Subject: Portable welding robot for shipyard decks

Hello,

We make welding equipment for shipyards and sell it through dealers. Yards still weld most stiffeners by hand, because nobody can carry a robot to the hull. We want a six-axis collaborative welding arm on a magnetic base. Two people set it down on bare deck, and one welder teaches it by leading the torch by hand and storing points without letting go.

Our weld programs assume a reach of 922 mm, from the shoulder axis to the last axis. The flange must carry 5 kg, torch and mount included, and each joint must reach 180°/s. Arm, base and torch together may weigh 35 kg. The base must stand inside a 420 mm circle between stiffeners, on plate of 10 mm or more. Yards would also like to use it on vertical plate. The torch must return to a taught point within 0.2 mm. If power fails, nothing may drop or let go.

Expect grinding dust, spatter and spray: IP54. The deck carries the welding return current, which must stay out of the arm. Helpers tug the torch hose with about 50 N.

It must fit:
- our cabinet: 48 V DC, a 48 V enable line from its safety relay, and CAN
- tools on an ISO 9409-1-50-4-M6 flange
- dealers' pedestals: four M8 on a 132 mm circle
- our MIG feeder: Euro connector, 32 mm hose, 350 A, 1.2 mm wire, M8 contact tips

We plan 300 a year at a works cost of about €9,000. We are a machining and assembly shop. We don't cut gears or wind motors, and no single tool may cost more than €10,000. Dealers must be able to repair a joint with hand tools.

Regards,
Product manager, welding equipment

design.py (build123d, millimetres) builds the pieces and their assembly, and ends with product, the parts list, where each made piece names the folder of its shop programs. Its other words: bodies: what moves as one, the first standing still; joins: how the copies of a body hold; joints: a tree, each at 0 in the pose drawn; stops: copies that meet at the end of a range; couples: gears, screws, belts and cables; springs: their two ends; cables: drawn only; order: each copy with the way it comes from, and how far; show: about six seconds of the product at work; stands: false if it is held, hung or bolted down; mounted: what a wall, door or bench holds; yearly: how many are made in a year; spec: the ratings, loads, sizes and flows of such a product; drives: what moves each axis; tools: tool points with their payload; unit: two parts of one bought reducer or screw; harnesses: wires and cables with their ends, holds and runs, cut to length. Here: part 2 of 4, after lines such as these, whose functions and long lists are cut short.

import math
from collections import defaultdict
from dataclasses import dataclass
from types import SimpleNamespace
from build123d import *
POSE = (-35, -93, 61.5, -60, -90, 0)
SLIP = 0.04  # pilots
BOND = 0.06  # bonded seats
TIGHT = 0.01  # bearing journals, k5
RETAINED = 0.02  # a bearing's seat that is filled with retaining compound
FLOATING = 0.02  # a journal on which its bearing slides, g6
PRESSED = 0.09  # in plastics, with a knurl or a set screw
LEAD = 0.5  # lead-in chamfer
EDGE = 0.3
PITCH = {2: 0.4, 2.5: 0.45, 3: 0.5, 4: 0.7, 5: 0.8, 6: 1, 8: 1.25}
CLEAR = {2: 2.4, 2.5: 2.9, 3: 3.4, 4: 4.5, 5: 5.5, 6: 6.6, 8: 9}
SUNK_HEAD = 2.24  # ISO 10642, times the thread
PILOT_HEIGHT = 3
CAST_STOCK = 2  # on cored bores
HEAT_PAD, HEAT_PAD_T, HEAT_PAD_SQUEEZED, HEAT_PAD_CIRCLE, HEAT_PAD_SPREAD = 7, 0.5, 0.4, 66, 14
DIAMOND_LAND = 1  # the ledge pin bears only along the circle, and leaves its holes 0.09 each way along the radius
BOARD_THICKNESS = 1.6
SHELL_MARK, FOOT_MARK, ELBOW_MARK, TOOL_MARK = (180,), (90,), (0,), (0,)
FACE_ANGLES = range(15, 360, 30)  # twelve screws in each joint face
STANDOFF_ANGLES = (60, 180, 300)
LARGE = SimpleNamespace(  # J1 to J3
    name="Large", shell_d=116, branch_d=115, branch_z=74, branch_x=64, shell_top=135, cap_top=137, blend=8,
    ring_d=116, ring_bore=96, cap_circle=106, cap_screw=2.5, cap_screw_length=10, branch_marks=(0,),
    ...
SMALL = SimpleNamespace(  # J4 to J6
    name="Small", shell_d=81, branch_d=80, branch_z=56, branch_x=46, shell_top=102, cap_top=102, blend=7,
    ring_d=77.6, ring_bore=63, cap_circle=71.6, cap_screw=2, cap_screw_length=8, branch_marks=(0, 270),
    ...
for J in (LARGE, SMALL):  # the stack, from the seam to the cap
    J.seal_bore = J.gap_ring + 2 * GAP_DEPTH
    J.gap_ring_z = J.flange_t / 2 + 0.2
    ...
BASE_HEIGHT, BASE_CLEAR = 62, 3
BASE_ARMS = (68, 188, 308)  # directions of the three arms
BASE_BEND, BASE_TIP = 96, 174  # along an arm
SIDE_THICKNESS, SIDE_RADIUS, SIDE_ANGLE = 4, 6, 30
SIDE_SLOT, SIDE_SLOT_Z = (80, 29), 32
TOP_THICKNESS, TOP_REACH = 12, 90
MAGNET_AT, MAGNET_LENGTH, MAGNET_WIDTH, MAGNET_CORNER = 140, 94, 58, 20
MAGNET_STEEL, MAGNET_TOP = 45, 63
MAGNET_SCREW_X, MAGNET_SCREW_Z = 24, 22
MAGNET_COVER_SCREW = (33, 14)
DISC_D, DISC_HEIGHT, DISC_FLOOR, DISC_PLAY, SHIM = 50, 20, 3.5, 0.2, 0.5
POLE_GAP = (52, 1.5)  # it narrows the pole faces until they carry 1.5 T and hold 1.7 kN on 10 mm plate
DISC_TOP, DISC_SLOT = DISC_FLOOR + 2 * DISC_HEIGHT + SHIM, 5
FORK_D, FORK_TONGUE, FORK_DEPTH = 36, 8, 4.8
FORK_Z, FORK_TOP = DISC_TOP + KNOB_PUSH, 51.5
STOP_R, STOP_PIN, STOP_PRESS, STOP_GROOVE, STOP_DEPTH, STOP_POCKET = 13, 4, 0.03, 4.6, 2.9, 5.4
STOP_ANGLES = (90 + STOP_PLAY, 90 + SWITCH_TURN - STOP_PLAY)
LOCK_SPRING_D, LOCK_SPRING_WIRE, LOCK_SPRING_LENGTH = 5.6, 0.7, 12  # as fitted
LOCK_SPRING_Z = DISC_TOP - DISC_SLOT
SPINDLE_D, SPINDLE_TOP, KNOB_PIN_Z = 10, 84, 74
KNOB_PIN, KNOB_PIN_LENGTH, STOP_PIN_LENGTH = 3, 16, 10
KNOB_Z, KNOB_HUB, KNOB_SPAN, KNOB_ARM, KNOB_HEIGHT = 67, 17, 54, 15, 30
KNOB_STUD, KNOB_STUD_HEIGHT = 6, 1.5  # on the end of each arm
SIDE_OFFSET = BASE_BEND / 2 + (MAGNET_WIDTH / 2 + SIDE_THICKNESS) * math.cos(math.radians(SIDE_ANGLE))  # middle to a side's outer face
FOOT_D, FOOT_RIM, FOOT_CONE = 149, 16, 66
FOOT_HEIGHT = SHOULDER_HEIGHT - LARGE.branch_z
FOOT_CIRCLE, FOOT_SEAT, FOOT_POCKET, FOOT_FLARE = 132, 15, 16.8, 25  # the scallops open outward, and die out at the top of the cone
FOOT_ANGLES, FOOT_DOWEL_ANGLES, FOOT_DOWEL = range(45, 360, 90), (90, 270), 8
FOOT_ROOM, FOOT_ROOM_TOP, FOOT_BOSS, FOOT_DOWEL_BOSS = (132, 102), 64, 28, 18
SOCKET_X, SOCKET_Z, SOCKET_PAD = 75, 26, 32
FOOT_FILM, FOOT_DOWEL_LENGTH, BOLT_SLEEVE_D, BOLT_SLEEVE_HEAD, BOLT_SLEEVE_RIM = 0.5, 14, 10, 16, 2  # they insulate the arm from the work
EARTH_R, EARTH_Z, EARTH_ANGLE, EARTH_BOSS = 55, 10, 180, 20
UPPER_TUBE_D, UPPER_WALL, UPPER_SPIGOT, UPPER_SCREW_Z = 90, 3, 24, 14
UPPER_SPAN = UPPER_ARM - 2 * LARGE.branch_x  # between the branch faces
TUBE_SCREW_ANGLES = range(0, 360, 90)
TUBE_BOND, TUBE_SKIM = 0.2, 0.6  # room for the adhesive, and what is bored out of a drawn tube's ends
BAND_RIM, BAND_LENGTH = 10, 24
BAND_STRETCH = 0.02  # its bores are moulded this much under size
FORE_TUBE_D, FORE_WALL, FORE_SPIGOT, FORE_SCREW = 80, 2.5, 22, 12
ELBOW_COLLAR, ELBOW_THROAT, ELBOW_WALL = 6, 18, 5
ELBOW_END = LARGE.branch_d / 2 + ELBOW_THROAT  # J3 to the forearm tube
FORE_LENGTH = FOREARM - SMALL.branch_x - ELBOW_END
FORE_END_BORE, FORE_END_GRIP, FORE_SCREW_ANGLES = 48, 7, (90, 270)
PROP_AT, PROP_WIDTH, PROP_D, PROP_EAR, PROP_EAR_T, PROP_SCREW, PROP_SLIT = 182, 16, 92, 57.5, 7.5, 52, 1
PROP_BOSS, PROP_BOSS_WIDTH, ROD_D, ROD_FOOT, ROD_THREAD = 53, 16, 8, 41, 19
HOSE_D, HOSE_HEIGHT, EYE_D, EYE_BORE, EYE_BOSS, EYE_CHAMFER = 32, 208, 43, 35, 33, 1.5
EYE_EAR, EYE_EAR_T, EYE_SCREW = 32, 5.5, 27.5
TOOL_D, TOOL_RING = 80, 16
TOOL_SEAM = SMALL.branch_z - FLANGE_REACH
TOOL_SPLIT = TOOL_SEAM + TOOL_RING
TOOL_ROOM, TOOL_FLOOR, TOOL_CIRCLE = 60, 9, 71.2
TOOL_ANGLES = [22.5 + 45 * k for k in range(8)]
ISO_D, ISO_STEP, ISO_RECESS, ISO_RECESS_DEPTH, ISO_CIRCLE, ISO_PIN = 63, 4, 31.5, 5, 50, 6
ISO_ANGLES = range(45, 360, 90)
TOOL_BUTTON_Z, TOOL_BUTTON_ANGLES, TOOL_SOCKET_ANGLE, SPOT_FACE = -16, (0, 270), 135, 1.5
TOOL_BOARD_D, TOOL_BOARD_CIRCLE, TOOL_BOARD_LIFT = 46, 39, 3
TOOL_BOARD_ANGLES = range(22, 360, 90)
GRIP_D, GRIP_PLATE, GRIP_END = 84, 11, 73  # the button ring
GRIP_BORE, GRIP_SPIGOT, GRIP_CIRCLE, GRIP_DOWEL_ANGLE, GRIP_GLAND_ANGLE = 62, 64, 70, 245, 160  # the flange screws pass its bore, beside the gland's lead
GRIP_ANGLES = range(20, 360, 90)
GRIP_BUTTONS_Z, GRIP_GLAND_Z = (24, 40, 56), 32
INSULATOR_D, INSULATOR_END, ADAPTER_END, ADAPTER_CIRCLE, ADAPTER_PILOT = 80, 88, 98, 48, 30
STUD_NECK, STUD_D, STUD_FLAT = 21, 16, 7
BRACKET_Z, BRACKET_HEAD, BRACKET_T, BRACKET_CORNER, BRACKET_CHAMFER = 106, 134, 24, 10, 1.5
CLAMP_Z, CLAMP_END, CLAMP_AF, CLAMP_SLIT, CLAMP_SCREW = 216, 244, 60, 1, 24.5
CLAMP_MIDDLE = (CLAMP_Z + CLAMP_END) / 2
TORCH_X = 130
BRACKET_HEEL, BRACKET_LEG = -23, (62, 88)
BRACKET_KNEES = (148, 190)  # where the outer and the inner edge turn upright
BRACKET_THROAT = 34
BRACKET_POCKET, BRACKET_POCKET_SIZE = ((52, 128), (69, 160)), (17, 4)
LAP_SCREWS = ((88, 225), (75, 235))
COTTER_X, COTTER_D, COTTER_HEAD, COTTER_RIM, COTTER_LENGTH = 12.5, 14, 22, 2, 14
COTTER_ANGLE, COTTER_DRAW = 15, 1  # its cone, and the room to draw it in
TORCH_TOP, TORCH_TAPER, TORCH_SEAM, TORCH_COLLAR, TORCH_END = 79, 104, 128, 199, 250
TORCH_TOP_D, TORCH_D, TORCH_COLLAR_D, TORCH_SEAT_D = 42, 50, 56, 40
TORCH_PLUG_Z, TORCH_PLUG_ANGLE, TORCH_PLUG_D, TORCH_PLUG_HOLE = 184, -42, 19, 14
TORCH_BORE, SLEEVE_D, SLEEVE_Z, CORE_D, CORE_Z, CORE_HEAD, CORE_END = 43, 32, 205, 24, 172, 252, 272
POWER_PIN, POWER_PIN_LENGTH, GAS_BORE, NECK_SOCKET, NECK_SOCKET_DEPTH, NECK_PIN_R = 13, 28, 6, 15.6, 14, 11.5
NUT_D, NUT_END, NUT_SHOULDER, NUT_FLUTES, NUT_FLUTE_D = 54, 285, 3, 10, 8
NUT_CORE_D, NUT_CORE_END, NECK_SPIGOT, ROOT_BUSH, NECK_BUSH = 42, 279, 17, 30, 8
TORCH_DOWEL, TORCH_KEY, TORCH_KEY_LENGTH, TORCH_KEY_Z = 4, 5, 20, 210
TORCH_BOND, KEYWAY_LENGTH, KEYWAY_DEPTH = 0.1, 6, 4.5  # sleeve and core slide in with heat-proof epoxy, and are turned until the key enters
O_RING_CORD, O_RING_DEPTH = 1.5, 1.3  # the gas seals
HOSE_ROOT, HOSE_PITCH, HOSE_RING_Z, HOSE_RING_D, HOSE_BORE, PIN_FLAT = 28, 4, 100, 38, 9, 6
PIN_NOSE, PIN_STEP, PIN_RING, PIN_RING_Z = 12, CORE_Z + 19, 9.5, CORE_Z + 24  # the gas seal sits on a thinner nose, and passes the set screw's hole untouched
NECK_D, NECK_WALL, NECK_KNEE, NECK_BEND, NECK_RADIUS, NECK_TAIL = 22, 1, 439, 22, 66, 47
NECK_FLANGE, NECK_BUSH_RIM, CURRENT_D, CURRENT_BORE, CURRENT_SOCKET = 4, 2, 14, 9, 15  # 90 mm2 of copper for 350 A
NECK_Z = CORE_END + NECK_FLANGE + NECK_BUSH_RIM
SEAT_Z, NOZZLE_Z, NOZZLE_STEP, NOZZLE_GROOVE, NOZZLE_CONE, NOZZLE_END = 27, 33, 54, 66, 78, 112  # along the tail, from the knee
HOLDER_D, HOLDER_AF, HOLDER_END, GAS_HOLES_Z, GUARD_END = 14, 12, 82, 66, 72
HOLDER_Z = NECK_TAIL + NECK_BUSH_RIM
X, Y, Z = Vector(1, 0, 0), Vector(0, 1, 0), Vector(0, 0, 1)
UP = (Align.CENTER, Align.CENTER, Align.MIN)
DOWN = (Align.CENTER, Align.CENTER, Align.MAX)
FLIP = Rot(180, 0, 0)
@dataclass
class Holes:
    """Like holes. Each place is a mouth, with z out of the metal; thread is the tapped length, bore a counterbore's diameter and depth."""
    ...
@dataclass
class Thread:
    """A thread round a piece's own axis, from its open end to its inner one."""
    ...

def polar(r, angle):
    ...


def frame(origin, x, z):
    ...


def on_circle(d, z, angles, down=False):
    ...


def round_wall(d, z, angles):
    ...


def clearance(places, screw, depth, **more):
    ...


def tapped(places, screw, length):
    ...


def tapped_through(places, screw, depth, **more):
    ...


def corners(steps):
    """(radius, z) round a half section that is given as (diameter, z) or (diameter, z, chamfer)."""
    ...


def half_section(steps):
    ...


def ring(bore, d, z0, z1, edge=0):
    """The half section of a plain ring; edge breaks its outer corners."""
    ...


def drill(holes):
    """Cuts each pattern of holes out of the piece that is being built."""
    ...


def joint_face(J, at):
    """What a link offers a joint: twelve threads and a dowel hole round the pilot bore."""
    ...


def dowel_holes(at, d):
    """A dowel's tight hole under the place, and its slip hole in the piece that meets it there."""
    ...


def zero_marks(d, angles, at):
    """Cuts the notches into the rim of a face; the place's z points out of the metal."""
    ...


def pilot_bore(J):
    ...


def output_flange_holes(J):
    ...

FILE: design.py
def make_ledge_pin(J):
    """A diamond locating pin, pressed in up to its head; its lands lie along y."""
    shank, head, length = J.dowel + TIGHT, J.ledge_pin - FLOATING, J.ledge_pin_length
    edge = math.sqrt(head ** 2 - DIAMOND_LAND ** 2) / 2
    with BuildPart() as part:
        revolve(half_section([(0, 0), (shank, 0, EDGE), (shank, J.pin_seat), (head, J.pin_seat), (head, length, LEAD), (0, length)]))
        with BuildSketch(Plane.XY.offset(J.pin_seat)):
            with PolarLocations(0, 2):
                Polygon((DIAMOND_LAND / 2, edge), (shank / 2 + 0.1, 0), (DIAMOND_LAND / 2, -edge), (head, -head), (head, head), align=None)
        extrude(amount=length, mode=Mode.SUBTRACT)
    return part.part


def make_heat_pad():
    """Drawn free; it insulates the board's ground lands from the earthed pillar."""
    with BuildPart() as part:
        Box(HEAT_PAD, HEAT_PAD, HEAT_PAD_T, align=UP)
    return part.part


BOARD_FLATS = (0, 240)  # where the bus and the motor's leads pass the board's rim
MOTOR_SIDE = Rot(0, 0, BOARD_FLATS[1])
WRIST_PIN = 8  # of a large board's J2: +48V behind the 3 A fuse
# The middles of the sockets: bus toward the branch, bus through the wire tube, motor, brake, thermistor. Lying ones open along x
LARGE.sockets = {"J1": Pos(26, 0), "J2": Rot(0, 0, 128) * Pos(24, 0) * Rot(0, 0, -90), "J3": MOTOR_SIDE * Pos(25.5, 0), "J4": MOTOR_SIDE * Pos(27.5, 12.5), "J5": MOTOR_SIDE * Pos(27, -14)}
SMALL.sockets = {"J1": Pos(18.5, 0), "J2": Rot(0, 0, 120) * Pos(21, 0), "J3": MOTOR_SIDE * Pos(18.5, 0), "J4": MOTOR_SIDE * Pos(18.5, 10), "J5": MOTOR_SIDE * Pos(18.7, -11)}


def drive_board(J):
    with BuildPart() as part:
        with BuildSketch():
            Circle(J.board_d / 2)
            Circle(J.tube_bore / 2, mode=Mode.SUBTRACT)
            with Locations(*on_circle(2 * J.board_flat + 10, 0, BOARD_FLATS)):
                Rectangle(10, J.board_d, mode=Mode.SUBTRACT)
            with Locations(*on_circle(J.standoff_circle, 0, STANDOFF_ANGLES)):
                Circle(J.small_screw / 2 + 0.1, mode=Mode.SUBTRACT)
        extrude(amount=BOARD_THICKNESS)
    return part.part


def make_large_drive_board():
    return drive_board(LARGE)


def make_small_drive_board():
    return drive_board(SMALL)


# ---- Magnetic base

def top_plate_holes():
    turn = Rot(0, 0, -POSE[0] - BASE_ARMS[0])
    return {"foot": tapped_through([turn * p for p in on_circle(FOOT_CIRCLE, TOP_THICKNESS, FOOT_ANGLES)], 8, TOP_THICKNESS),
            "dowels": Holes([turn * p for p in on_circle(FOOT_CIRCLE, TOP_THICKNESS, FOOT_DOWEL_ANGLES)], FOOT_DOWEL + RETAINED, 8, reamed=True)}


def make_base_top_plate():
    with BuildPart() as part:
        with BuildSketch():
            RegularPolygon(SIDE_OFFSET - SIDE_THICKNESS, 3, major_radius=False)
            RegularPolygon(TOP_REACH, 3, major_radius=False, rotation=60, mode=Mode.INTERSECT)
        extrude(amount=TOP_THICKNESS)
        drill(top_plate_holes())
    return part.part


def side_point(along, side, inward=0):
    """A point on a side plate's wing, in plan; the plate's middle faces -y."""
    return Vector(side * along, -MAGNET_WIDTH / 2 - SIDE_THICKNESS + inward).rotate(Axis.Z, -side * SIDE_ANGLE)


def side_plate_holes():
    places = [frame(side_point(MAGNET_AT + x, side) + Z * MAGNET_SCREW_Z, Z, (-Y).rotate(Axis.Z, -side * SIDE_ANGLE)) for side in (-1, 1) for x in (-MAGNET_SCREW_X, MAGNET_SCREW_X)]
    return {"magnets": clearance(places, 6, SIDE_THICKNESS)}


def make_base_side_plate():
    line = [(BASE_TIP, -1), (BASE_BEND, -1), (BASE_BEND, 1), (BASE_TIP, 1)]
    mitre = SIDE_THICKNESS * math.tan(math.radians(SIDE_ANGLE / 2))
    outer = [side_point(along, side) for along, side in line]
    inner = [side_point(along - mitre * (along == BASE_BEND), side, SIDE_THICKNESS) for along, side in line]
    with BuildPart() as part:
        with BuildSketch(Plane.XY.offset(BASE_CLEAR)) as plan:
            Polygon(*outer, *inner[::-1], align=None)
            for bends, radius in ((outer[1:3], SIDE_RADIUS), (inner[1:3], SIDE_RADIUS + SIDE_THICKNESS)):
                fillet([plan.vertices().sort_by_distance(p)[0] for p in bends], radius)
        extrude(amount=BASE_HEIGHT - BASE_CLEAR)
        with BuildSketch(Plane.XZ):  # hand hold
            with Locations((0, SIDE_SLOT_Z)):
                SlotOverall(*SIDE_SLOT)
        extrude(amount=BASE_BEND, mode=Mode.SUBTRACT)
        drill(side_plate_holes())
    return part.part


def magnet_outline():
    with BuildSketch() as outline:
        RectangleRounded(MAGNET_LENGTH, MAGNET_WIDTH, MAGNET_CORNER)
    return outline.sketch


def magnet_cover_places(z):
    return [Pos(i * MAGNET_COVER_SCREW[0], k * MAGNET_COVER_SCREW[1], z) for i in (-1, 1) for k in (-1, 1)]


def magnet_housing_holes():
    sides = [frame((x, side * MAGNET_WIDTH / 2, MAGNET_SCREW_Z), X, Y * side) for side in (-1, 1) for x in (-MAGNET_SCREW_X, MAGNET_SCREW_X)]
    return {"cover": tapped(magnet_cover_places(MAGNET_STEEL), 4, 8), "sides": tapped(sides, 6, 9.5)}


def make_magnet_housing():
    """Two poles, joined by webs beside the bore that are thin enough to saturate."""
    bore = DISC_D + DISC_PLAY
    with BuildPart() as part:
        extrude(magnet_outline(), MAGNET_STEEL)
        revolve(half_section([(0, DISC_FLOOR), (bore, DISC_FLOOR), (bore, MAGNET_STEEL - EDGE), (bore + 2 * EDGE, MAGNET_STEEL), (0, MAGNET_STEEL)]), mode=Mode.SUBTRACT)
        Box(POLE_GAP[0], MAGNET_WIDTH, POLE_GAP[1], align=UP, mode=Mode.SUBTRACT)
        drill(magnet_housing_holes())
    return part.part


def stop_groove():
    """The stop pin's way, from on to off."""
    on, off = STOP_ANGLES
    with BuildSketch() as groove:
        with BuildLine(mode=Mode.PRIVATE):
            arc = CenterArc((0, 0), STOP_R, on, off - on)
        SlotArc(arc, STOP_GROOVE)
    return groove.sketch


def magnet_cover_holes():
    deep = MAGNET_TOP - FORK_TOP
    return {"screws": clearance(magnet_cover_places(MAGNET_TOP), 4, MAGNET_TOP - MAGNET_STEEL, bore=(7.5, 4.4)),
            "spindle": Holes([Pos(0, 0, MAGNET_TOP)], SPINDLE_D, deep, through=True, reamed=True),
            "pockets": Holes(on_circle(2 * STOP_R, FORK_TOP, STOP_ANGLES, down=True), STOP_GROOVE, STOP_POCKET)}  # they lock the pin at on and off


COVER_PILOT = 0.8  # enters the housing's bore


def make_magnet_cover():
    with BuildPart() as part:
        extrude(Pos(0, 0, MAGNET_STEEL) * magnet_outline(), MAGNET_TOP - MAGNET_STEEL)
        chamfer(part.edges().group_by(Axis.Z)[-1], 2 * LEAD)
        revolve(half_section(ring(0, DISC_D + DISC_PLAY / 2, MAGNET_STEEL - COVER_PILOT, MAGNET_STEEL)))
        revolve(half_section(ring(0, FORK_D + 2, MAGNET_STEEL - COVER_PILOT, FORK_TOP)), mode=Mode.SUBTRACT)
        extrude(Pos(0, 0, FORK_TOP) * stop_groove(), STOP_DEPTH, dir=Z, mode=Mode.SUBTRACT)
        drill(magnet_cover_holes())
    return part.part


def magnet_spindle_steps():
    d = SPINDLE_D - BOND
    return [(0, FORK_Z - FORK_DEPTH), (FORK_D, FORK_Z - FORK_DEPTH, LEAD), (FORK_D, FORK_TOP, EDGE), (d, FORK_TOP), (d, SPINDLE_TOP, LEAD), (0, SPINDLE_TOP)]


def magnet_spindle_holes():
    return {"stop": Holes(on_circle(2 * STOP_R, FORK_Z, [90], down=True), STOP_PIN - STOP_PRESS, FORK_TOP - FORK_Z, through=True, reamed=True),
            "spring": Holes([Pos(0, 0, FORK_Z - FORK_DEPTH) * FLIP], LOCK_SPRING_D + 0.4, LOCK_SPRING_Z + LOCK_SPRING_LENGTH - FORK_Z + FORK_DEPTH, through=True),  # flat floor
            "knob": Holes(round_wall(SPINDLE_D, KNOB_PIN_Z, [90]), KNOB_PIN, SPINDLE_D, through=True)}


def make_magnet_spindle():
    """Its tongue turns the upper disc; its spring lifts the stop pin into a pocket of the cover at on and at off."""
    with BuildPart() as part:
        revolve(half_section(magnet_spindle_steps()))
        with BuildSketch(Plane.XY.offset(FORK_Z)):
            with PolarLocations((FORK_TONGUE + FORK_D) / 2, 2, 90):
                Rectangle(FORK_D, FORK_D)
        extrude(amount=-FORK_DEPTH, mode=Mode.SUBTRACT)
        drill(magnet_spindle_holes())
    return part.part


def make_magnet_shim():
    with BuildPart() as part:
        Cylinder(DISC_D / 2 - 0.1, SHIM, align=UP)
    return part.part


def make_disc_magnet(slotted):
    with BuildPart() as part:
        revolve(half_section(ring(0, DISC_D, 0, DISC_HEIGHT, LEAD)))
        if slotted:
            with Locations((0, 0, DISC_HEIGHT)):
                Box(DISC_D, FORK_TONGUE + 0.1, DISC_SLOT, align=DOWN, mode=Mode.SUBTRACT)
    return part.part


def knob_arm():
    end, crown = KNOB_SPAN / 2, KNOB_SPAN / 2 + KNOB_STUD_HEIGHT
    with BuildSketch(Plane.XZ) as arm:
        Polygon(*corners([(0, 2), (KNOB_ARM - 4, 2), (KNOB_ARM - 4, 12), (KNOB_ARM, 18), (KNOB_ARM, end, 2), (KNOB_STUD, end), (KNOB_STUD, crown), (0, crown)]), align=None)
        fillet(arm.vertices().sort_by_distance((KNOB_STUD / 2, crown))[0], KNOB_STUD_HEIGHT - 0.1)
    return arm.sketch


def make_cross_knob():
    with BuildPart() as part:
        revolve(half_section(ring(0, KNOB_HUB, KNOB_Z, KNOB_Z + KNOB_HEIGHT, 1)))
        for at in round_wall(0, KNOB_Z + KNOB_HEIGHT - KNOB_ARM / 2 - 1.5, range(10, 360, 90)):
            revolve(at * knob_arm(), at.z_axis)
        revolve(half_section(ring(0, SPINDLE_D, KNOB_Z, SPINDLE_TOP + 0.5)), mode=Mode.SUBTRACT)
        drill({"pin": Holes(round_wall(KNOB_HUB, KNOB_PIN_Z, [90]), KNOB_PIN, KNOB_HUB, through=True)})
    return part.part


def make_stop_pin():
    return make_dowel(STOP_PIN, STOP_PIN_LENGTH)


def make_knob_pin():
    """ISO 8752, as it sits in its hole."""
    with BuildPart() as part:
        revolve(half_section(ring(KNOB_PIN - 1.2, KNOB_PIN, 0, KNOB_PIN_LENGTH, EDGE)))
        Box(KNOB_PIN, 0.4, KNOB_PIN_LENGTH, align=(Align.MIN, Align.CENTER, Align.MIN), mode=Mode.SUBTRACT)
    return part.part


def make_lock_spring():
    return make_spacer(LOCK_SPRING_D - 2 * LOCK_SPRING_WIRE, LOCK_SPRING_D, LOCK_SPRING_LENGTH)


# ---- Foot

def foot_skin(stock=0):
    """The flared wall with the socket's pad; stock stands on the faces that are machined."""
    top = FOOT_HEIGHT + stock
    with BuildPart() as skin:
        revolve(half_section([(0, -stock), (FOOT_D, -stock), (FOOT_D - 0.6, FOOT_RIM), (LARGE.branch_d + 0.6, FOOT_CONE), (LARGE.branch_d, top), (0, top)]))
        with BuildSketch(Plane.YZ) as pad:
            with Locations((0, -stock)):
                Trapezoid(SOCKET_PAD + 2, SOCKET_Z + SOCKET_PAD / 2 + stock, 88.5, align=(Align.CENTER, Align.MIN))
            fillet(pad.vertices().group_by(Axis.Y)[-1], SOCKET_PAD / 2)
        extrude(amount=SOCKET_X + 2 * stock)
        fillet(skin.edges(Select.NEW).filter_by_position(Axis.Z, 0.5 - stock, top), 2)
    return skin.part


def foot_room():
    """The cored room, less the bosses for bolts, dowels and the earth screw."""
    bore, top = LARGE.pilot_d - 2 * CAST_STOCK, FOOT_HEIGHT + CAST_STOCK
    with BuildPart() as room:
        revolve(half_section([(0, -5), (FOOT_ROOM[0] + 0.8, -5), (FOOT_ROOM[0], FOOT_RIM - 7), (FOOT_ROOM[1], FOOT_ROOM_TOP - 3), (bore, FOOT_ROOM_TOP + 2), (bore - 1, top), (0, top)]))
        for boss, angles in ((FOOT_BOSS, FOOT_ANGLES), (FOOT_DOWEL_BOSS, FOOT_DOWEL_ANGLES)):
            with Locations(*on_circle(FOOT_CIRCLE, -5, angles)):
                Cone(boss / 2, boss / 2 + 2.5, FOOT_HEIGHT, align=UP, mode=Mode.SUBTRACT)
        with Locations((*polar(EARTH_R + 3, EARTH_ANGLE), EARTH_Z)):
            Cone(EARTH_BOSS / 2, EARTH_BOSS / 2 + 2, FOOT_ROOM_TOP, align=UP, mode=Mode.SUBTRACT)
    return room.part


def foot_pockets():
    apex = FOOT_CIRCLE / 2 - FOOT_POCKET / 2 / math.sin(math.radians(FOOT_FLARE))
    with BuildSketch(Plane.XY.offset(FOOT_SEAT)) as pockets:
        with PolarLocations(apex, len(FOOT_ANGLES), FOOT_ANGLES[0]):
            Polygon((0, 0), polar(FOOT_D / 4, -FOOT_FLARE), polar(FOOT_D / 4, FOOT_FLARE), align=None)
        fillet(pockets.vertices().sort_by_distance((0, 0))[:len(FOOT_ANGLES)], FOOT_POCKET / 2)
    return pockets.sketch


def foot_holes():
    return {**joint_face(LARGE, Pos(0, 0, FOOT_HEIGHT)),
            "bolts": Holes(on_circle(FOOT_CIRCLE, 0, FOOT_ANGLES, down=True), BOLT_SLEEVE_D, FOOT_SEAT, through=True),
            "earth": tapped(on_circle(2 * EARTH_R, EARTH_Z, [EARTH_ANGLE], down=True), 4, 9.5),  # its seat stays bare
            "dowels": Holes(on_circle(FOOT_CIRCLE, 0, FOOT_DOWEL_ANGLES, down=True), FOOT_DOWEL + 0.02, 9, reamed=True),
            "socket": tapped_through(round_wall(2 * SOCKET_X, SOCKET_Z, [0]), 20, 20, fine=1.5)}


def make_foot():
    with BuildPart() as part:
        add(foot_skin())
        add(foot_room(), mode=Mode.SUBTRACT)
        extrude(foot_pockets(), FOOT_HEIGHT, mode=Mode.SUBTRACT)
        revolve(Pos(0, 0, FOOT_HEIGHT) * half_section(pilot_bore(LARGE)), mode=Mode.SUBTRACT)
        drill(foot_holes())
        zero_marks(LARGE.branch_d, FOOT_MARK, Pos(0, 0, FOOT_HEIGHT))
    return part.part


def make_foot_film():
    """With the bolts' sleeves and the ceramic dowels it keeps the welding current in the deck out of the arm and its earth wire."""
    with BuildPart() as part:
        with BuildSketch():
            Circle(FOOT_D / 2 + 1)
            with Locations(*[polar(FOOT_CIRCLE / 2, a) for a in (*FOOT_ANGLES, *FOOT_DOWEL_ANGLES)]):
                Circle(FOOT_DOWEL / 2 + 0.2, mode=Mode.SUBTRACT)
        extrude(amount=FOOT_FILM)
    return part.part


def make_bolt_sleeve():
    d, rim = BOLT_SLEEVE_D - 0.2, BOLT_SLEEVE_HEAD
    with BuildPart() as part:
        revolve(half_section([(8.4, 0.5 - FOOT_SEAT), (d, 0.5 - FOOT_SEAT), (d, 0), (rim, 0), (rim, BOLT_SLEEVE_RIM), (8.4, BOLT_SLEEVE_RIM)]))
    return part.part


# ---- Upper arm and forearm

def arm_tube_steps(d, wall, z0, z1, seat):
    """Both ends are bored true for their plugs."""
    bore = d - 2 * wall
    return [(bore + TUBE_SKIM, z0, LEAD), (d, z0), (d, z1), (bore + TUBE_SKIM, z1, LEAD), (bore + TUBE_SKIM, z1 - seat), (bore, z1 - seat), (bore, z0 + seat), (bore + TUBE_SKIM, z0 + seat)]


def upper_arm_tube_steps():
    return arm_tube_steps(UPPER_TUBE_D, UPPER_WALL, LARGE.flange_t, UPPER_SPAN - LARGE.flange_t, UPPER_SPIGOT + 1)


def upper_arm_tube_holes():
    return {"screws": clearance([p for z in (UPPER_SCREW_Z, UPPER_SPAN - UPPER_SCREW_Z) for p in round_wall(UPPER_TUBE_D, z, TUBE_SCREW_ANGLES)], 4, UPPER_WALL + 0.5)}


def make_upper_arm_tube():
    with BuildPart() as part:
        revolve(half_section(upper_arm_tube_steps()))
        drill(upper_arm_tube_holes())
    return part.part


UPPER_PLUG = UPPER_TUBE_D - 2 * UPPER_WALL + TUBE_SKIM - TUBE_BOND


def upper_arm_flange_steps():
    J, top = LARGE, LARGE.flange_t + UPPER_SPIGOT
    return [(UPPER_PLUG - 14, -PILOT_HEIGHT, 1), (J.pilot_d - SLIP, -PILOT_HEIGHT, LEAD), (J.pilot_d - SLIP, 0), (J.flange_d, 0, EDGE), (J.flange_d, J.flange_t, LEAD),
            (UPPER_PLUG, J.flange_t), (UPPER_PLUG, top, 1), (UPPER_PLUG - 14, top, 1)]


def upper_arm_flange_holes():
    J = LARGE
    return {"face": clearance(on_circle(J.face_circle, 0, FACE_ANGLES, down=True), J.screw, J.flange_t), "dowel": output_flange_holes(J)["dowel"],
            "tube": tapped_through(round_wall(UPPER_PLUG, UPPER_SCREW_Z, TUBE_SCREW_ANGLES), 4, 7.5)}


def make_upper_arm_flange():
    with BuildPart() as part:
        revolve(half_section(upper_arm_flange_steps()))
        drill(upper_arm_flange_holes())
    return part.part


def band_steps():
    rim, lip = (d * (1 - BAND_STRETCH) for d in (LARGE.flange_d, UPPER_TUBE_D))
    return [(rim, 0), (LARGE.shell_d, 0), (LARGE.shell_d - 0.4, BAND_RIM), (UPPER_TUBE_D + 3, BAND_LENGTH), (lip - 0.2, BAND_LENGTH), (lip, BAND_LENGTH - 2), (rim - 0.3, BAND_RIM)]


def make_band():
    """Stretched over the flange and its screws."""
    with BuildPart() as part:
        revolve(half_section(band_steps()))
    return part.part


FORE_PLUG = FORE_TUBE_D - 2 * FORE_WALL + TUBE_SKIM - TUBE_BOND
ELBOW_MOUTH = frame((ELBOW_END, 0, -LARGE.branch_x), Z, X)  # where the forearm tube begins
ELBOW_BORE = FORE_PLUG - 12


def elbow_bend(walls=(0,) * 7):
    """A quarter turn that narrows from the joint to the forearm, less a wall at each section."""
    with BuildPart() as bend:
        for k, wall in enumerate(walls):
            t = k / (len(walls) - 1)
            d = LARGE.branch_d + (FORE_TUBE_D - LARGE.branch_d) * t * t * (3 - 2 * t)
            c, s = polar(1, 90 * t)
            middle = Vector(ELBOW_END, 0, -ELBOW_COLLAR) - Vector(c, 0, s) * (ELBOW_THROAT + d / 2)
            with BuildSketch(Plane(middle, x_dir=(c, 0, s), z_dir=(s, 0, -c))):
                Circle(d / 2 - wall)
        loft()
    return bend.part


def elbow_room(past=1):
    mouth = LARGE.pilot_d - 2 * CAST_STOCK
    with BuildPart() as room:
        add(elbow_bend(((LARGE.branch_d - mouth) / 2, 2 * ELBOW_WALL, ELBOW_WALL + 1.5, ELBOW_WALL, ELBOW_WALL, ELBOW_WALL + 1, (FORE_TUBE_D - ELBOW_BORE) / 2)))
        revolve(half_section(ring(0, mouth, -ELBOW_COLLAR, past)))
        revolve(ELBOW_MOUTH * half_section(ring(0, ELBOW_BORE, 0, FORE_SPIGOT + past)), ELBOW_MOUTH.z_axis)
    return room.part


def elbow_holes():
    holes = joint_face(LARGE, Pos())
    holes["face"].depth = LARGE.face_thread + 1.5
    return {**holes, "tube": tapped_through([ELBOW_MOUTH * p for p in round_wall(FORE_PLUG, FORE_SCREW, FORE_SCREW_ANGLES)], 3, 6.5)}


def make_elbow():
    with BuildPart() as part:
        add(elbow_bend())
        revolve(half_section(ring(0, LARGE.branch_d, -ELBOW_COLLAR, 0)))
        revolve(ELBOW_MOUTH * half_section([(0, 0), (FORE_PLUG, 0), (FORE_PLUG, FORE_SPIGOT, 1), (0, FORE_SPIGOT)]), ELBOW_MOUTH.z_axis)
        add(elbow_room(), mode=Mode.SUBTRACT)
        revolve(half_section(pilot_bore(LARGE)), mode=Mode.SUBTRACT)
        drill(elbow_holes())
        zero_marks(LARGE.branch_d, ELBOW_MARK, Pos())
    return part.part


def forearm_tube_steps():
    return arm_tube_steps(FORE_TUBE_D, FORE_WALL, 0, FORE_LENGTH, FORE_SPIGOT + 1)


def forearm_tube_holes():
    return {name: clearance(round_wall(FORE_TUBE_D, z, FORE_SCREW_ANGLES), 3, FORE_WALL + 0.5, sink=SUNK_HEAD * 3) for name, z in (("elbow", FORE_SCREW), ("wrist", FORE_LENGTH - FORE_SCREW))}


def make_forearm_tube():
    with BuildPart() as part:
        revolve(half_section(forearm_tube_steps()))
        drill(forearm_tube_holes())
    return part.part


def forearm_end_steps():
    pilot = SMALL.pilot_d - SLIP
    return [(FORE_END_BORE, -PILOT_HEIGHT, 1), (pilot, -PILOT_HEIGHT, LEAD), (pilot, 0), (FORE_PLUG, 0, EDGE), (FORE_PLUG, FORE_SPIGOT, 1), (FORE_END_BORE, FORE_SPIGOT, 1)]


def forearm_end_holes():
    J = SMALL
    return {"face": clearance(on_circle(J.face_circle, FORE_SPIGOT, FACE_ANGLES), J.screw, FORE_SPIGOT, bore=(6, FORE_SPIGOT - FORE_END_GRIP)),
            "dowel": Holes(on_circle(J.face_circle, 0, [0], down=True), J.dowel + 0.02, J.dowel + 2, reamed=True),
            "tube": tapped(round_wall(FORE_PLUG, FORE_SCREW, (0, 180)), 3, 7)}


def make_forearm_end():
    with BuildPart() as part:
        revolve(half_section(forearm_end_steps()))
        drill(forearm_end_holes())
    return part.part


# ---- Hose prop

def prop_clamp_outline(boss):
    with BuildSketch() as outline:
        Circle(PROP_D / 2)
        Rectangle(2 * PROP_EAR, PROP_SLIT + 2 * PROP_EAR_T)
        if boss:
            Rectangle(PROP_BOSS_WIDTH, PROP_BOSS, align=(Align.CENTER, Align.MIN))
        fillet([v for v in outline.vertices() if abs(math.hypot(v.X, v.Y) - PROP_D / 2) < 0.01 and v.Y > 0], 2.2)
        Circle(FORE_TUBE_D / 2, mode=Mode.SUBTRACT)
        with Locations((0, PROP_SLIT / 2)):
            Rectangle(3 * PROP_EAR, PROP_D, align=(Align.CENTER, Align.MIN), mode=Mode.INTERSECT)
    return outline.sketch


def prop_clamp_holes(boss):
    ears = [frame((x, PROP_SLIT / 2, PROP_WIDTH / 2), X, -Y) for x in (-PROP_SCREW, PROP_SCREW)]
    if not boss:
        return {"ears": tapped_through(ears, 4, PROP_EAR_T)}
    return {"ears": clearance(ears, 4, PROP_EAR_T), "rod": tapped_through([frame((0, PROP_BOSS, PROP_WIDTH / 2), X, Y)], ROD_D, PROP_BOSS - FORE_TUBE_D / 2 + 0.5)}


def prop_clamp(boss):
    with BuildPart() as part:
        extrude(prop_clamp_outline(boss), PROP_WIDTH)
        drill(prop_clamp_holes(boss))
    return part.part


def make_prop_clamp():
    return prop_clamp(True)


def make_prop_clamp_strap():
    return prop_clamp(False)


ROD_LENGTH = HOSE_HEIGHT - EYE_BORE / 2 - 0.5 - ROD_FOOT


def make_prop_rod():
    with BuildPart() as part:
        revolve(half_section(ring(0, ROD_D, 0, ROD_LENGTH, LEAD)))
    return part.part


def hose_eye_outline(boss):
    with BuildSketch() as outline:
        Circle(EYE_D / 2)
        Rectangle(2 * EYE_EAR, 2 * EYE_EAR_T)
        if boss:
            Rectangle(PROP_BOSS_WIDTH, EYE_BOSS, align=(Align.CENTER, Align.MIN))
        fillet([v for v in outline.vertices() if abs(math.hypot(v.X, v.Y) - EYE_D / 2) < 0.01 and v.Y > 0], 2.2)
        Circle(EYE_BORE / 2, mode=Mode.SUBTRACT)
        Rectangle(3 * EYE_EAR, EYE_D, align=(Align.CENTER, Align.MIN), mode=Mode.INTERSECT)
    return outline.sketch


def hose_eye_holes(boss):
    ears = {"ears": clearance([frame((x, EYE_EAR_T, 0), X, Y) for x in (-EYE_SCREW, EYE_SCREW)], 4, EYE_EAR_T)}
    return {**ears, "rod": tapped_through(round_wall(2 * EYE_BOSS, 0, [90]), ROD_D, EYE_BOSS - EYE_BORE / 2 + 1)} if boss else ears


def hose_eye(boss):
    """One half of the ring in which the hose slides."""
    with BuildPart() as part:
        extrude(hose_eye_outline(boss), PROP_WIDTH / 2, both=True)
        chamfer([e for e in part.edges().filter_by(GeomType.CIRCLE) if math.isclose(e.radius, EYE_BORE / 2)], EYE_CHAMFER)
        drill(hose_eye_holes(boss))
    return part.part


def make_hose_eye():
    """The hose is laid into it, and keeps it from unscrewing."""
    return hose_eye(True)


def make_hose_eye_cap():
    return hose_eye(False)


# ---- Tool end

# A dowel at each round joint from J6 to the torch, so that the wire's tip goes back where it was taught
FLANGE_DOWEL = dowel_holes(Pos(-TOOL_CIRCLE / 2, 0, TOOL_SPLIT), 3)
PLATE_DOWEL = dowel_holes(Pos(*polar(GRIP_CIRCLE / 2 + 1, GRIP_DOWEL_ANGLE), GRIP_PLATE) * FLIP, 4)
INSULATOR_DOWEL = dowel_holes(Pos(*polar(GRIP_CIRCLE / 2, GRIP_DOWEL_ANGLE), GRIP_END), 4)
ADAPTER_DOWEL = dowel_holes(Pos(ADAPTER_CIRCLE / 2, 0, INSULATOR_END) * FLIP, 4)


def tool_ring_steps():
    return [(SMALL.pilot_d, TOOL_SEAM, LEAD), (TOOL_D, TOOL_SEAM, EDGE), (TOOL_D, TOOL_SPLIT, LEAD), (TOOL_ROOM - SLIP, TOOL_SPLIT),
            (TOOL_ROOM - SLIP, TOOL_SPLIT + 2, EDGE), (SMALL.pilot_d, TOOL_SPLIT + 2, EDGE)]


def tool_ring_holes():
    return {**joint_face(SMALL, Pos(0, 0, TOOL_SEAM) * FLIP), "flange": tapped(on_circle(TOOL_CIRCLE, TOOL_SPLIT, TOOL_ANGLES), 3, 7), "key": FLANGE_DOWEL.tight}


def make_tool_ring():
    with BuildPart() as part:
        revolve(half_section(tool_ring_steps()))
        drill(tool_ring_holes())
        zero_marks(TOOL_D, TOOL_MARK, Pos(0, 0, TOOL_SEAM) * FLIP)
    return part.part


def tool_flange_steps():
    return [(0, -TOOL_FLOOR), (TOOL_ROOM, -TOOL_FLOOR), (TOOL_ROOM, TOOL_SPLIT, LEAD), (TOOL_D, TOOL_SPLIT, LEAD), (TOOL_D, -ISO_STEP, LEAD), (ISO_D, -ISO_STEP),
            (ISO_D, 0, LEAD), (ISO_RECESS, 0, LEAD), (ISO_RECESS, -ISO_RECESS_DEPTH), (0, -ISO_RECESS_DEPTH)]

def tool_flange_holes():
    wall = (TOOL_D - TOOL_ROOM) / 2 + 1
    return {"iso": tapped_through(on_circle(ISO_CIRCLE, 0, ISO_ANGLES), 6, TOOL_FLOOR),
            "pin": Holes(on_circle(ISO_CIRCLE, 0, [0]), ISO_PIN, 6, reamed=True), "key": FLANGE_DOWEL.slip,
            "ring": clearance(on_circle(TOOL_CIRCLE, -ISO_STEP, TOOL_ANGLES), 3, -TOOL_SPLIT - ISO_STEP, bore=(6, 4.5)),
            "board": tapped(on_circle(TOOL_BOARD_CIRCLE, -TOOL_FLOOR, TOOL_BOARD_ANGLES, down=True), 2.5, 4.5),
            "buttons": tapped_through(round_wall(TOOL_D, TOOL_BUTTON_Z, TOOL_BUTTON_ANGLES), 12, wall, fine=0.75, bore=(16, SPOT_FACE)),
            "socket": tapped_through(round_wall(TOOL_D, TOOL_BUTTON_Z, [TOOL_SOCKET_ANGLE]), 10, wall, fine=0.75, bore=(16, SPOT_FACE))}


def make_tool_flange():
    """ISO 9409-1-50-4-M6."""
    with BuildPart() as part:
        revolve(half_section(tool_flange_steps()))
        drill(tool_flange_holes())
    return part.part


TOOL_SOCKETS = {"J1": Rot(0, 0, 315) * Pos(11, 0), "J2": Rot(0, 0, 25) * Pos(14, 0), "J3": Rot(0, 0, 100) * Pos(14, 0), "J4": Rot(0, 0, 205) * Pos(14, 0)}  # bus, two buttons, M8 socket


def make_tool_board():
    with BuildPart() as part:
        with BuildSketch():
            Circle(TOOL_BOARD_D / 2)
            with Locations(*[polar(TOOL_BOARD_CIRCLE / 2, -a) for a in TOOL_BOARD_ANGLES]):
                Circle(1.35, mode=Mode.SUBTRACT)
        extrude(amount=BOARD_THICKNESS)
    return part.part


def mount_plate_steps():
    return [(0, 1 - ISO_RECESS_DEPTH), (ISO_RECESS - SLIP, 1 - ISO_RECESS_DEPTH, LEAD), (ISO_RECESS - SLIP, 0), (GRIP_D, 0, 2), (GRIP_D, GRIP_PLATE, LEAD),
            (GRIP_SPIGOT - SLIP, GRIP_PLATE), (GRIP_SPIGOT - SLIP, GRIP_PLATE + 2, LEAD), (0, GRIP_PLATE + 2)]


def mount_plate_holes():
    return {"iso": clearance(on_circle(ISO_CIRCLE, GRIP_PLATE + 2, ISO_ANGLES), 6, GRIP_PLATE + 2, bore=(11, 5.5)),
            "pin": Holes(on_circle(ISO_CIRCLE, 0, [0], down=True), ISO_PIN + 0.02, 8, reamed=True), "key": PLATE_DOWEL.slip,
            "ring": clearance(on_circle(GRIP_CIRCLE + 2, 0, GRIP_ANGLES, down=True), 4, GRIP_PLATE, bore=(7.5, 4.5))}


def make_mount_plate():
    """Mates with ISO 9409-1-50-4-M6."""
    with BuildPart() as part:
        revolve(half_section(mount_plate_steps()))
        drill(mount_plate_holes())
    return part.part


def button_ring_steps():
    return [(GRIP_SPIGOT, GRIP_PLATE, LEAD), (GRIP_D, GRIP_PLATE, LEAD), (GRIP_D, GRIP_END, 1), (GRIP_BORE, GRIP_END, LEAD), (GRIP_BORE, GRIP_PLATE + 2.5), (GRIP_SPIGOT, GRIP_PLATE + 2.5)]


def button_ring_holes():
    wall = (GRIP_D - GRIP_BORE) / 2 + 1
    return {"plate": tapped(on_circle(GRIP_CIRCLE + 2, GRIP_PLATE, GRIP_ANGLES, down=True), 4, 11), "plate key": PLATE_DOWEL.tight,
            "insulator": tapped(on_circle(GRIP_CIRCLE, GRIP_END, GRIP_ANGLES), 4, 9.5), "insulator key": INSULATOR_DOWEL.tight,
            "buttons": tapped_through([p for z in GRIP_BUTTONS_Z for p in round_wall(GRIP_D, z, [0])], 8, wall, fine=0.75, bore=(11, SPOT_FACE)),
            "gland": tapped_through(round_wall(GRIP_D, GRIP_GLAND_Z, [GRIP_GLAND_ANGLE]), 10, wall, fine=1, bore=(16, SPOT_FACE))}


def make_button_ring():
    """The welder's grip, with the buttons that store a seam."""
    with BuildPart() as part:
        revolve(half_section(button_ring_steps()))
        drill(button_ring_holes())
    return part.part


def insulator_steps():
    return [(0, GRIP_END - 2), (GRIP_BORE - 0.1, GRIP_END - 2, LEAD), (GRIP_BORE - 0.1, GRIP_END), (INSULATOR_D, GRIP_END, EDGE), (INSULATOR_D, INSULATOR_END, EDGE),
            (ADAPTER_PILOT - 0.1, INSULATOR_END), (ADAPTER_PILOT - 0.1, INSULATOR_END + 2, LEAD), (0, INSULATOR_END + 2)]


def insulator_holes():
    thick = INSULATOR_END - GRIP_END
    return {"ring": clearance(on_circle(GRIP_CIRCLE, INSULATOR_END, GRIP_ANGLES), 4, thick, bore=(7.5, 7)),
            "adapter": tapped_through(on_circle(ADAPTER_CIRCLE, INSULATOR_END, ISO_ANGLES), 5, thick + 2), "ring key": INSULATOR_DOWEL.slip, "adapter key": ADAPTER_DOWEL.slip}


def make_insulator():
    """No screw or dowel passes from one side to the other, so welding current can't reach the bearings."""
    with BuildPart() as part:
        revolve(half_section(insulator_steps()))
        drill(insulator_holes())
    return part.part


STUD_END = BRACKET_HEAD - 1


def adapter_steps():
    return [(0, INSULATOR_END + 2.5), (ADAPTER_PILOT, INSULATOR_END + 2.5), (ADAPTER_PILOT, INSULATOR_END, LEAD), (INSULATOR_D, INSULATOR_END, EDGE), (INSULATOR_D, ADAPTER_END, 1),
            (STUD_NECK, ADAPTER_END), (STUD_NECK, BRACKET_Z), (STUD_D - SLIP, BRACKET_Z), (STUD_D - SLIP, STUD_END, LEAD), (0, STUD_END)]


def adapter_holes():
    return {"insulator": clearance(on_circle(ADAPTER_CIRCLE, ADAPTER_END, ISO_ANGLES), 5, ADAPTER_END - INSULATOR_END, bore=(9, 5.2)),
            "stud": tapped([Pos(0, 0, STUD_END)], 8, 16), "key": ADAPTER_DOWEL.tight}


def make_adapter():
    with BuildPart() as part:
        revolve(half_section(adapter_steps()))
        with Locations(Rot(0, 0, -COTTER_ANGLE) * Pos(STUD_FLAT, 0, BRACKET_Z + 4)):  # the cotter's flat
            Box(STUD_D, STUD_D, STUD_END - BRACKET_Z, align=(Align.MIN, Align.CENTER, Align.MIN), mode=Mode.SUBTRACT)
        drill(adapter_holes())
    return part.part


# ---- Torch bracket and clamp

COTTER = frame((COTTER_X, -BRACKET_T / 2, (BRACKET_Z + BRACKET_HEAD) / 2), X, -Y)
CLAMP_BACK = TORCH_X - CLAMP_AF / 2


def bracket_outline():
    inner, outer = BRACKET_LEG
    hollows = [(outer, CLAMP_Z - 12), (BRACKET_THROAT, BRACKET_HEAD), (inner, BRACKET_KNEES[1])]
    with BuildSketch(Plane.XZ) as outline:
        Polygon((BRACKET_HEEL, BRACKET_Z), (inner, BRACKET_Z), (outer, BRACKET_KNEES[0]), hollows[0], (CLAMP_BACK - 4, CLAMP_Z), (CLAMP_BACK - 4, CLAMP_END),
                (inner, CLAMP_END), hollows[2], hollows[1], (BRACKET_HEEL, BRACKET_HEAD), align=None)
        fillet([outline.vertices().sort_by_distance(p)[0] for p in hollows], BRACKET_CORNER)
    return outline.sketch


def bracket_pocket():
    a, b = map(Vector, BRACKET_POCKET)
    with BuildSketch(Plane.XZ) as pocket:
        SlotCenterPoint((a + b) / 2, b, BRACKET_POCKET_SIZE[0])
    return pocket.sketch


def torch_bracket_holes():
    return {"stud": Holes([Pos(0, 0, BRACKET_Z) * FLIP], STUD_D, BRACKET_HEAD - BRACKET_Z, through=True, reamed=True, sink=STUD_D + 2 * LEAD),
            "cotter": tapped_through([COTTER], 6, BRACKET_T, bore=(COTTER_D, COTTER_LENGTH + COTTER_DRAW)),
            "lap": clearance([frame((x, -BRACKET_T / 2, z), X, -Y) for x, z in LAP_SCREWS], 5, BRACKET_T / 2, bore=(9, 5.5))}


def make_torch_bracket():
    with BuildPart() as part:
        extrude(bracket_outline(), BRACKET_T / 2, both=True)
        chamfer(part.faces().filter_by(Axis.Y).edges(), BRACKET_CHAMFER)
        for side in (-1, 1):
            extrude(Pos(0, side * BRACKET_T / 2, 0) * bracket_pocket(), BRACKET_POCKET_SIZE[1], both=True, mode=Mode.SUBTRACT)
        with Locations((0, 0, CLAMP_Z)):  # half lap for the clamp's tongue
            Box(TORCH_X, BRACKET_T, CLAMP_AF, align=Align.MIN, mode=Mode.SUBTRACT)
        drill(torch_bracket_holes())
    return part.part


def cotter_steps():
    d, top, (c, s) = COTTER_D - SLIP, COTTER_DRAW + COTTER_RIM, polar(1, COTTER_ANGLE)
    tip = 2 * (COTTER_X - (STUD_FLAT + (COTTER_LENGTH - BRACKET_T / 2) * s) / c)
    return [(CLEAR[6], -COTTER_LENGTH), (tip, -COTTER_LENGTH), (d, (d - tip) / 2 * c / s - COTTER_LENGTH), (d, COTTER_DRAW), (COTTER_HEAD, COTTER_DRAW),
            (COTTER_HEAD, top, 1), (11, top), (11, COTTER_DRAW), (CLEAR[6], COTTER_DRAW)]


def make_cotter():
    """Its screw wedges its cone against the stud's flat, which clocks the bracket without play."""
    with BuildPart() as part:
        revolve(half_section(cotter_steps()))
    return part.part


def clamp_outline(side):
    """Half of the eight-sided collar, round the torch's axis; the inner half has the tongue."""
    with BuildSketch(Plane.XY.offset(CLAMP_Z)) as outline:
        RegularPolygon(CLAMP_AF / 2, 8, major_radius=False, rotation=22.5)
        if side < 0:
            Rectangle(TORCH_X - BRACKET_LEG[0], BRACKET_T / 2, align=(Align.MAX, Align.MIN))
            Polygon((-CLAMP_AF / 2 - 10, BRACKET_T / 2), (0, 0), (-CLAMP_AF / 2 + 8, BRACKET_T / 2 + 6), align=None)
            fillet(outline.vertices().sort_by_distance((-CLAMP_AF / 2, 0))[0], 3.5)
        Circle(TORCH_SEAT_D / 2, mode=Mode.SUBTRACT)
        with Locations((side * (CLAMP_SLIT + TORCH_X) / 2, 0)):
            Rectangle(TORCH_X, TORCH_X, mode=Mode.INTERSECT)
    return outline.sketch


def clamp_places(x):
    return [frame((x, y, CLAMP_MIDDLE), Y, X) for y in (-CLAMP_SCREW, CLAMP_SCREW)]


def torch_clamp_holes():
    return {"cap": tapped(clamp_places(-CLAMP_SLIT / 2), 5, 9.5),
            "key": Holes([frame((LEAD - TORCH_SEAT_D / 2, 0, CLAMP_MIDDLE), Y, X)], TORCH_DOWEL, 8, reamed=True),  # its dowel clocks the torch
            "lap": tapped_through([frame((x - TORCH_X, 0, z), X, -Y) for x, z in LAP_SCREWS], 5, BRACKET_T / 2)}


def make_torch_clamp():
    with BuildPart() as part:
        extrude(clamp_outline(-1), CLAMP_END - CLAMP_Z, dir=Z)
        drill(torch_clamp_holes())
    return part.part


def torch_clamp_cap_holes():
    return {"screws": clearance(clamp_places(23), 5, 23, bore=(9, 15.5)),
            "lock": tapped_through(round_wall(CLAMP_AF, CLAMP_MIDDLE, [0]), 5, (CLAMP_AF - TORCH_SEAT_D) / 2 + 0.5)}


def make_torch_clamp_cap():
    with BuildPart() as part:
        extrude(clamp_outline(1), CLAMP_END - CLAMP_Z, dir=Z)
        drill(torch_clamp_cap_holes())
    return part.part


# ---- Torch

CAP_THREAD = Thread(True, 45, 1.5, TORCH_SEAM + 12, TORCH_SEAM + 3)
HOUSING_THREAD = Thread(False, 45, 1.5, TORCH_SEAM, TORCH_SEAM + 12)
CORE_THREAD = Thread(True, 36, 1.5, CORE_END, CORE_HEAD + 3)
NUT_THREAD = Thread(False, 36, 1.5, CORE_HEAD + 4, CORE_END)
SEAT_THREAD = Thread(True, 25, 1, NECK_TAIL - 2, NOZZLE_Z + 2)
NOZZLE_THREAD = Thread(False, 25, 1, NOZZLE_Z, NECK_TAIL - 2)
CURRENT_THREAD = Thread(False, 10, 1, HOLDER_Z, HOLDER_Z - 12)
HOLDER_THREAD = Thread(True, 10, 1, HOLDER_Z - 10, HOLDER_Z)
TIP_THREAD = Thread(True, 8, PITCH[8], HOLDER_END - 8, HOLDER_END)
TIP_SOCKET = Thread(False, 8, PITCH[8], HOLDER_END, HOLDER_END - 10)
TAIL = Pos(0, 0, NECK_KNEE) * Rot(0, -NECK_BEND, 0)  # the neck beyond its bend


def torch_cap_steps():
    t, mouth = CAP_THREAD, HOSE_D + 0.4
    return [(mouth, TORCH_TOP, 1), (TORCH_TOP_D, TORCH_TOP, 1), (TORCH_D - 2.5, (TORCH_TOP + TORCH_TAPER) / 2), (TORCH_D, TORCH_TAPER), (TORCH_D, TORCH_SEAM, EDGE), (t.d - 2.4, TORCH_SEAM),
            (t.d - 2.4, t.end), (t.d, t.end), (t.d, t.start, 1), (HOSE_RING_D, t.start), (HOSE_RING_D, HOSE_RING_Z), (mouth, HOSE_RING_Z)]


def make_torch_cap():
    with BuildPart() as part:
        revolve(half_section(torch_cap_steps()))
    return part.part


def torch_housing_steps():
    t = HOUSING_THREAD
    return [(t.d, t.start), (TORCH_D, t.start, EDGE), (TORCH_D, TORCH_COLLAR), (TORCH_COLLAR_D, TORCH_COLLAR + 3), (TORCH_COLLAR_D, CLAMP_Z, 1), (TORCH_SEAT_D - 1, CLAMP_Z),
            (TORCH_SEAT_D - 1, CLAMP_Z + 2), (TORCH_SEAT_D, CLAMP_Z + 2), (TORCH_SEAT_D, TORCH_END, LEAD), (SLEEVE_D, TORCH_END, LEAD), (SLEEVE_D, SLEEVE_Z), (TORCH_BORE, SLEEVE_Z),
            (TORCH_BORE, t.end + 4), (t.d + 0.4, t.end + 4), (t.d + 0.4, t.end), (t.d, t.end)]


def torch_key_place(d):
    """Of the insulating pin that keys the core to the housing."""
    return round_wall(d, TORCH_KEY_Z, [180])[0]


def torch_housing_holes():
    return {"plug": Holes(round_wall(TORCH_D, TORCH_PLUG_Z, [TORCH_PLUG_ANGLE]), TORCH_PLUG_HOLE, 6, through=True, bore=(TORCH_PLUG_D + 0.5, 2.2)),
            "key": Holes([torch_key_place(TORCH_COLLAR_D)], TORCH_KEY + RETAINED, (TORCH_COLLAR_D - SLEEVE_D) / 2 + 0.5, through=True, reamed=True),
            "dowel": Holes(round_wall(TORCH_SEAT_D, CLAMP_MIDDLE, [180]), TORCH_DOWEL + 0.02, (TORCH_SEAT_D - SLEEVE_D) / 2 + 0.5, through=True, reamed=True)}


def make_torch_housing():
    with BuildPart() as part:
        revolve(half_section(torch_housing_steps()))
        drill(torch_housing_holes())
    return part.part


def torch_sleeve_steps():
    return [(CORE_D, SLEEVE_Z - 4), (SLEEVE_D - TORCH_BOND, SLEEVE_Z - 4, 1), (SLEEVE_D - TORCH_BOND, TORCH_END), (TORCH_SEAT_D - 1, TORCH_END), (TORCH_SEAT_D - 1, CORE_HEAD), (CORE_D, CORE_HEAD, LEAD)]


def torch_sleeve_holes():
    return {"key": clearance([torch_key_place(SLEEVE_D - TORCH_BOND)], TORCH_KEY, (SLEEVE_D - CORE_D) / 2 + 0.5)}


def make_torch_sleeve():
    with BuildPart() as part:
        revolve(half_section(torch_sleeve_steps()))
        drill(torch_sleeve_holes())
    return part.part


def torch_core_steps():
    t, pin, socket = CORE_THREAD, CORE_Z + POWER_PIN_LENGTH + 1, CORE_END - NECK_SOCKET_DEPTH - 0.5
    return [(POWER_PIN + BOND, CORE_Z, LEAD), (CORE_D - 1, CORE_Z, 1), (CORE_D - 1, SLEEVE_Z - 2), (CORE_D - TORCH_BOND, SLEEVE_Z), (CORE_D - TORCH_BOND, CORE_HEAD), (t.d - 2.4, CORE_HEAD), (t.d - 2.4, t.end),
            (t.d, t.end), (t.d, t.start, 1), (NECK_SOCKET, CORE_END, LEAD), (NECK_SOCKET, socket), (GAS_BORE + 2, socket), (GAS_BORE + 2, pin),
            (PIN_NOSE + BOND, pin), (PIN_NOSE + BOND, PIN_STEP + 2), (POWER_PIN + BOND, PIN_STEP + 0.5)]


def torch_core_holes():
    return {"set": tapped_through(round_wall(CORE_D - 1, TORCH_PLUG_Z, [TORCH_PLUG_ANGLE]), 6, 6.5), "pin": Holes(on_circle(2 * NECK_PIN_R, CORE_END, [0]), 3, 6, reamed=True)}


def torch_keyway():
    """Longer than the key is thick, so that the core's head seats on the sleeve whatever their lengths."""
    with BuildSketch(Plane(torch_key_place(CORE_D - TORCH_BOND))) as keyway:
        SlotOverall(KEYWAY_LENGTH, TORCH_KEY + BOND)
    return keyway.sketch


def make_torch_core():
    with BuildPart() as part:
        revolve(half_section(torch_core_steps()))
        extrude(torch_keyway(), -KEYWAY_DEPTH, mode=Mode.SUBTRACT)
        drill(torch_core_holes())
    return part.part


# ---- Swan neck, a bought unit with its nut, and the torch's wear parts and hose

def neck_nut_steps():
    t, seat = NUT_THREAD, CORE_END + NECK_FLANGE
    return [(t.d, t.start), (NUT_CORE_D + PRESSED, t.start, EDGE), (NUT_CORE_D + PRESSED, NUT_CORE_END, 1), (NECK_D + 3, NUT_CORE_END), (NECK_D + 3, seat),
            (t.d + 0.4, seat), (t.d + 0.4, t.end), (t.d, t.end)]


def make_neck_nut():
    """Brass, so that the faces which pass the welding current stay pressed when hot; knurled for its grip."""
    with BuildPart() as part:
        revolve(half_section(neck_nut_steps()))
    return part.part


def nut_grip_steps():
    return [(NUT_CORE_D, TORCH_END, LEAD), (NUT_D, TORCH_END, NUT_SHOULDER), (NUT_D, NUT_END, 2), (NECK_D + 1, NUT_END), (NECK_D + 1, NUT_CORE_END), (NUT_CORE_D, NUT_CORE_END)]


NUT_FLUTE_Z, NUT_FLUTE_R = TORCH_END + 10, NUT_D / 2 + 2


def make_nut_grip():
    with BuildPart() as part:
        revolve(half_section(nut_grip_steps()))
        with BuildSketch(Plane.XY.offset(NUT_FLUTE_Z)):
            with PolarLocations(NUT_FLUTE_R, NUT_FLUTES):
                Circle(NUT_FLUTE_D / 2)
        extrude(amount=NUT_END - NUT_FLUTE_Z, mode=Mode.SUBTRACT)
    return part.part


NECK_RING, NECK_RING_Z = NECK_SOCKET - 2 * O_RING_DEPTH, CORE_END - NECK_SOCKET_DEPTH + 3  # the gas seal
SPIGOT_END = NECK_Z + ROOT_BUSH
CURRENT_Z = SPIGOT_END - CURRENT_SOCKET
NECK_BORE = NECK_D - 2 * NECK_WALL


def neck_plug_steps():
    d, z, top = NECK_SOCKET - SLIP, CORE_END - NECK_SOCKET_DEPTH, CORE_END + NECK_FLANGE
    return [(GAS_BORE, z, 1.2), (d, z, LEAD), (d, NECK_RING_Z - 1), (NECK_RING, NECK_RING_Z - 1), (NECK_RING, NECK_RING_Z + 1), (d, NECK_RING_Z + 1), (d, CORE_END),
            (NECK_D + 8, CORE_END, EDGE), (NECK_D + 8, top, EDGE), (NECK_SPIGOT - BOND, top), (NECK_SPIGOT - BOND, SPIGOT_END, LEAD),
            (CURRENT_D, SPIGOT_END), (CURRENT_D, CURRENT_Z), (GAS_BORE, CURRENT_Z)]


def neck_plug_holes():
    return {"pin": Holes(on_circle(2 * NECK_PIN_R, CORE_END + NECK_FLANGE, [0]), 3.02, NECK_FLANGE, through=True)}


def make_neck_plug():
    """Its spigot reaches into the neck tube, and takes a knock on the nozzle off the copper tube."""
    with BuildPart() as part:
        revolve(half_section(neck_plug_steps()))
        drill(neck_plug_holes())
    return part.part


def bent_tube(bore, d, start, tail):
    with BuildPart() as part:
        with BuildLine():
            FilletPolyline((0, 0, start), (0, 0, NECK_KNEE), (TAIL * Pos(0, 0, tail)).position, radius=NECK_RADIUS)
        with BuildSketch(Plane.XY.offset(start)):
            Circle(d / 2)
            Circle(bore / 2, mode=Mode.SUBTRACT)
        sweep()
    return part.part


def make_neck_tube():
    return bent_tube(NECK_BORE, NECK_D, NECK_Z, NECK_TAIL)


def make_current_tube():
    """Carries current, gas and wire. It is brazed into the plug, and the tip holder seats on its front face."""
    t = CURRENT_THREAD
    with BuildPart() as part:
        add(bent_tube(CURRENT_BORE, CURRENT_D, CURRENT_Z, HOLDER_Z))
        revolve(TAIL * half_section(ring(0, t.d, t.end, t.start)), TAIL.z_axis, mode=Mode.SUBTRACT)
    return part.part


def make_neck_sleeve():
    """Fills the gap between the two tubes, so that they are bent as one and stay apart."""
    return bent_tube(CURRENT_D + TUBE_BOND, NECK_BORE - TUBE_BOND, SPIGOT_END, NECK_TAIL - NECK_BUSH)


def neck_bush(bore, length):
    d = NECK_BORE - BOND
    with BuildPart() as part:
        revolve(half_section([(bore, -NECK_BUSH_RIM), (NECK_D - 0.4, -NECK_BUSH_RIM), (NECK_D - 0.4, 0), (d, 0), (d, length, LEAD), (bore, length, LEAD)]))
    return part.part


def make_root_bush():
    return neck_bush(NECK_SPIGOT, ROOT_BUSH)


def make_neck_bush():
    return neck_bush(CURRENT_D + TUBE_BOND, NECK_BUSH)
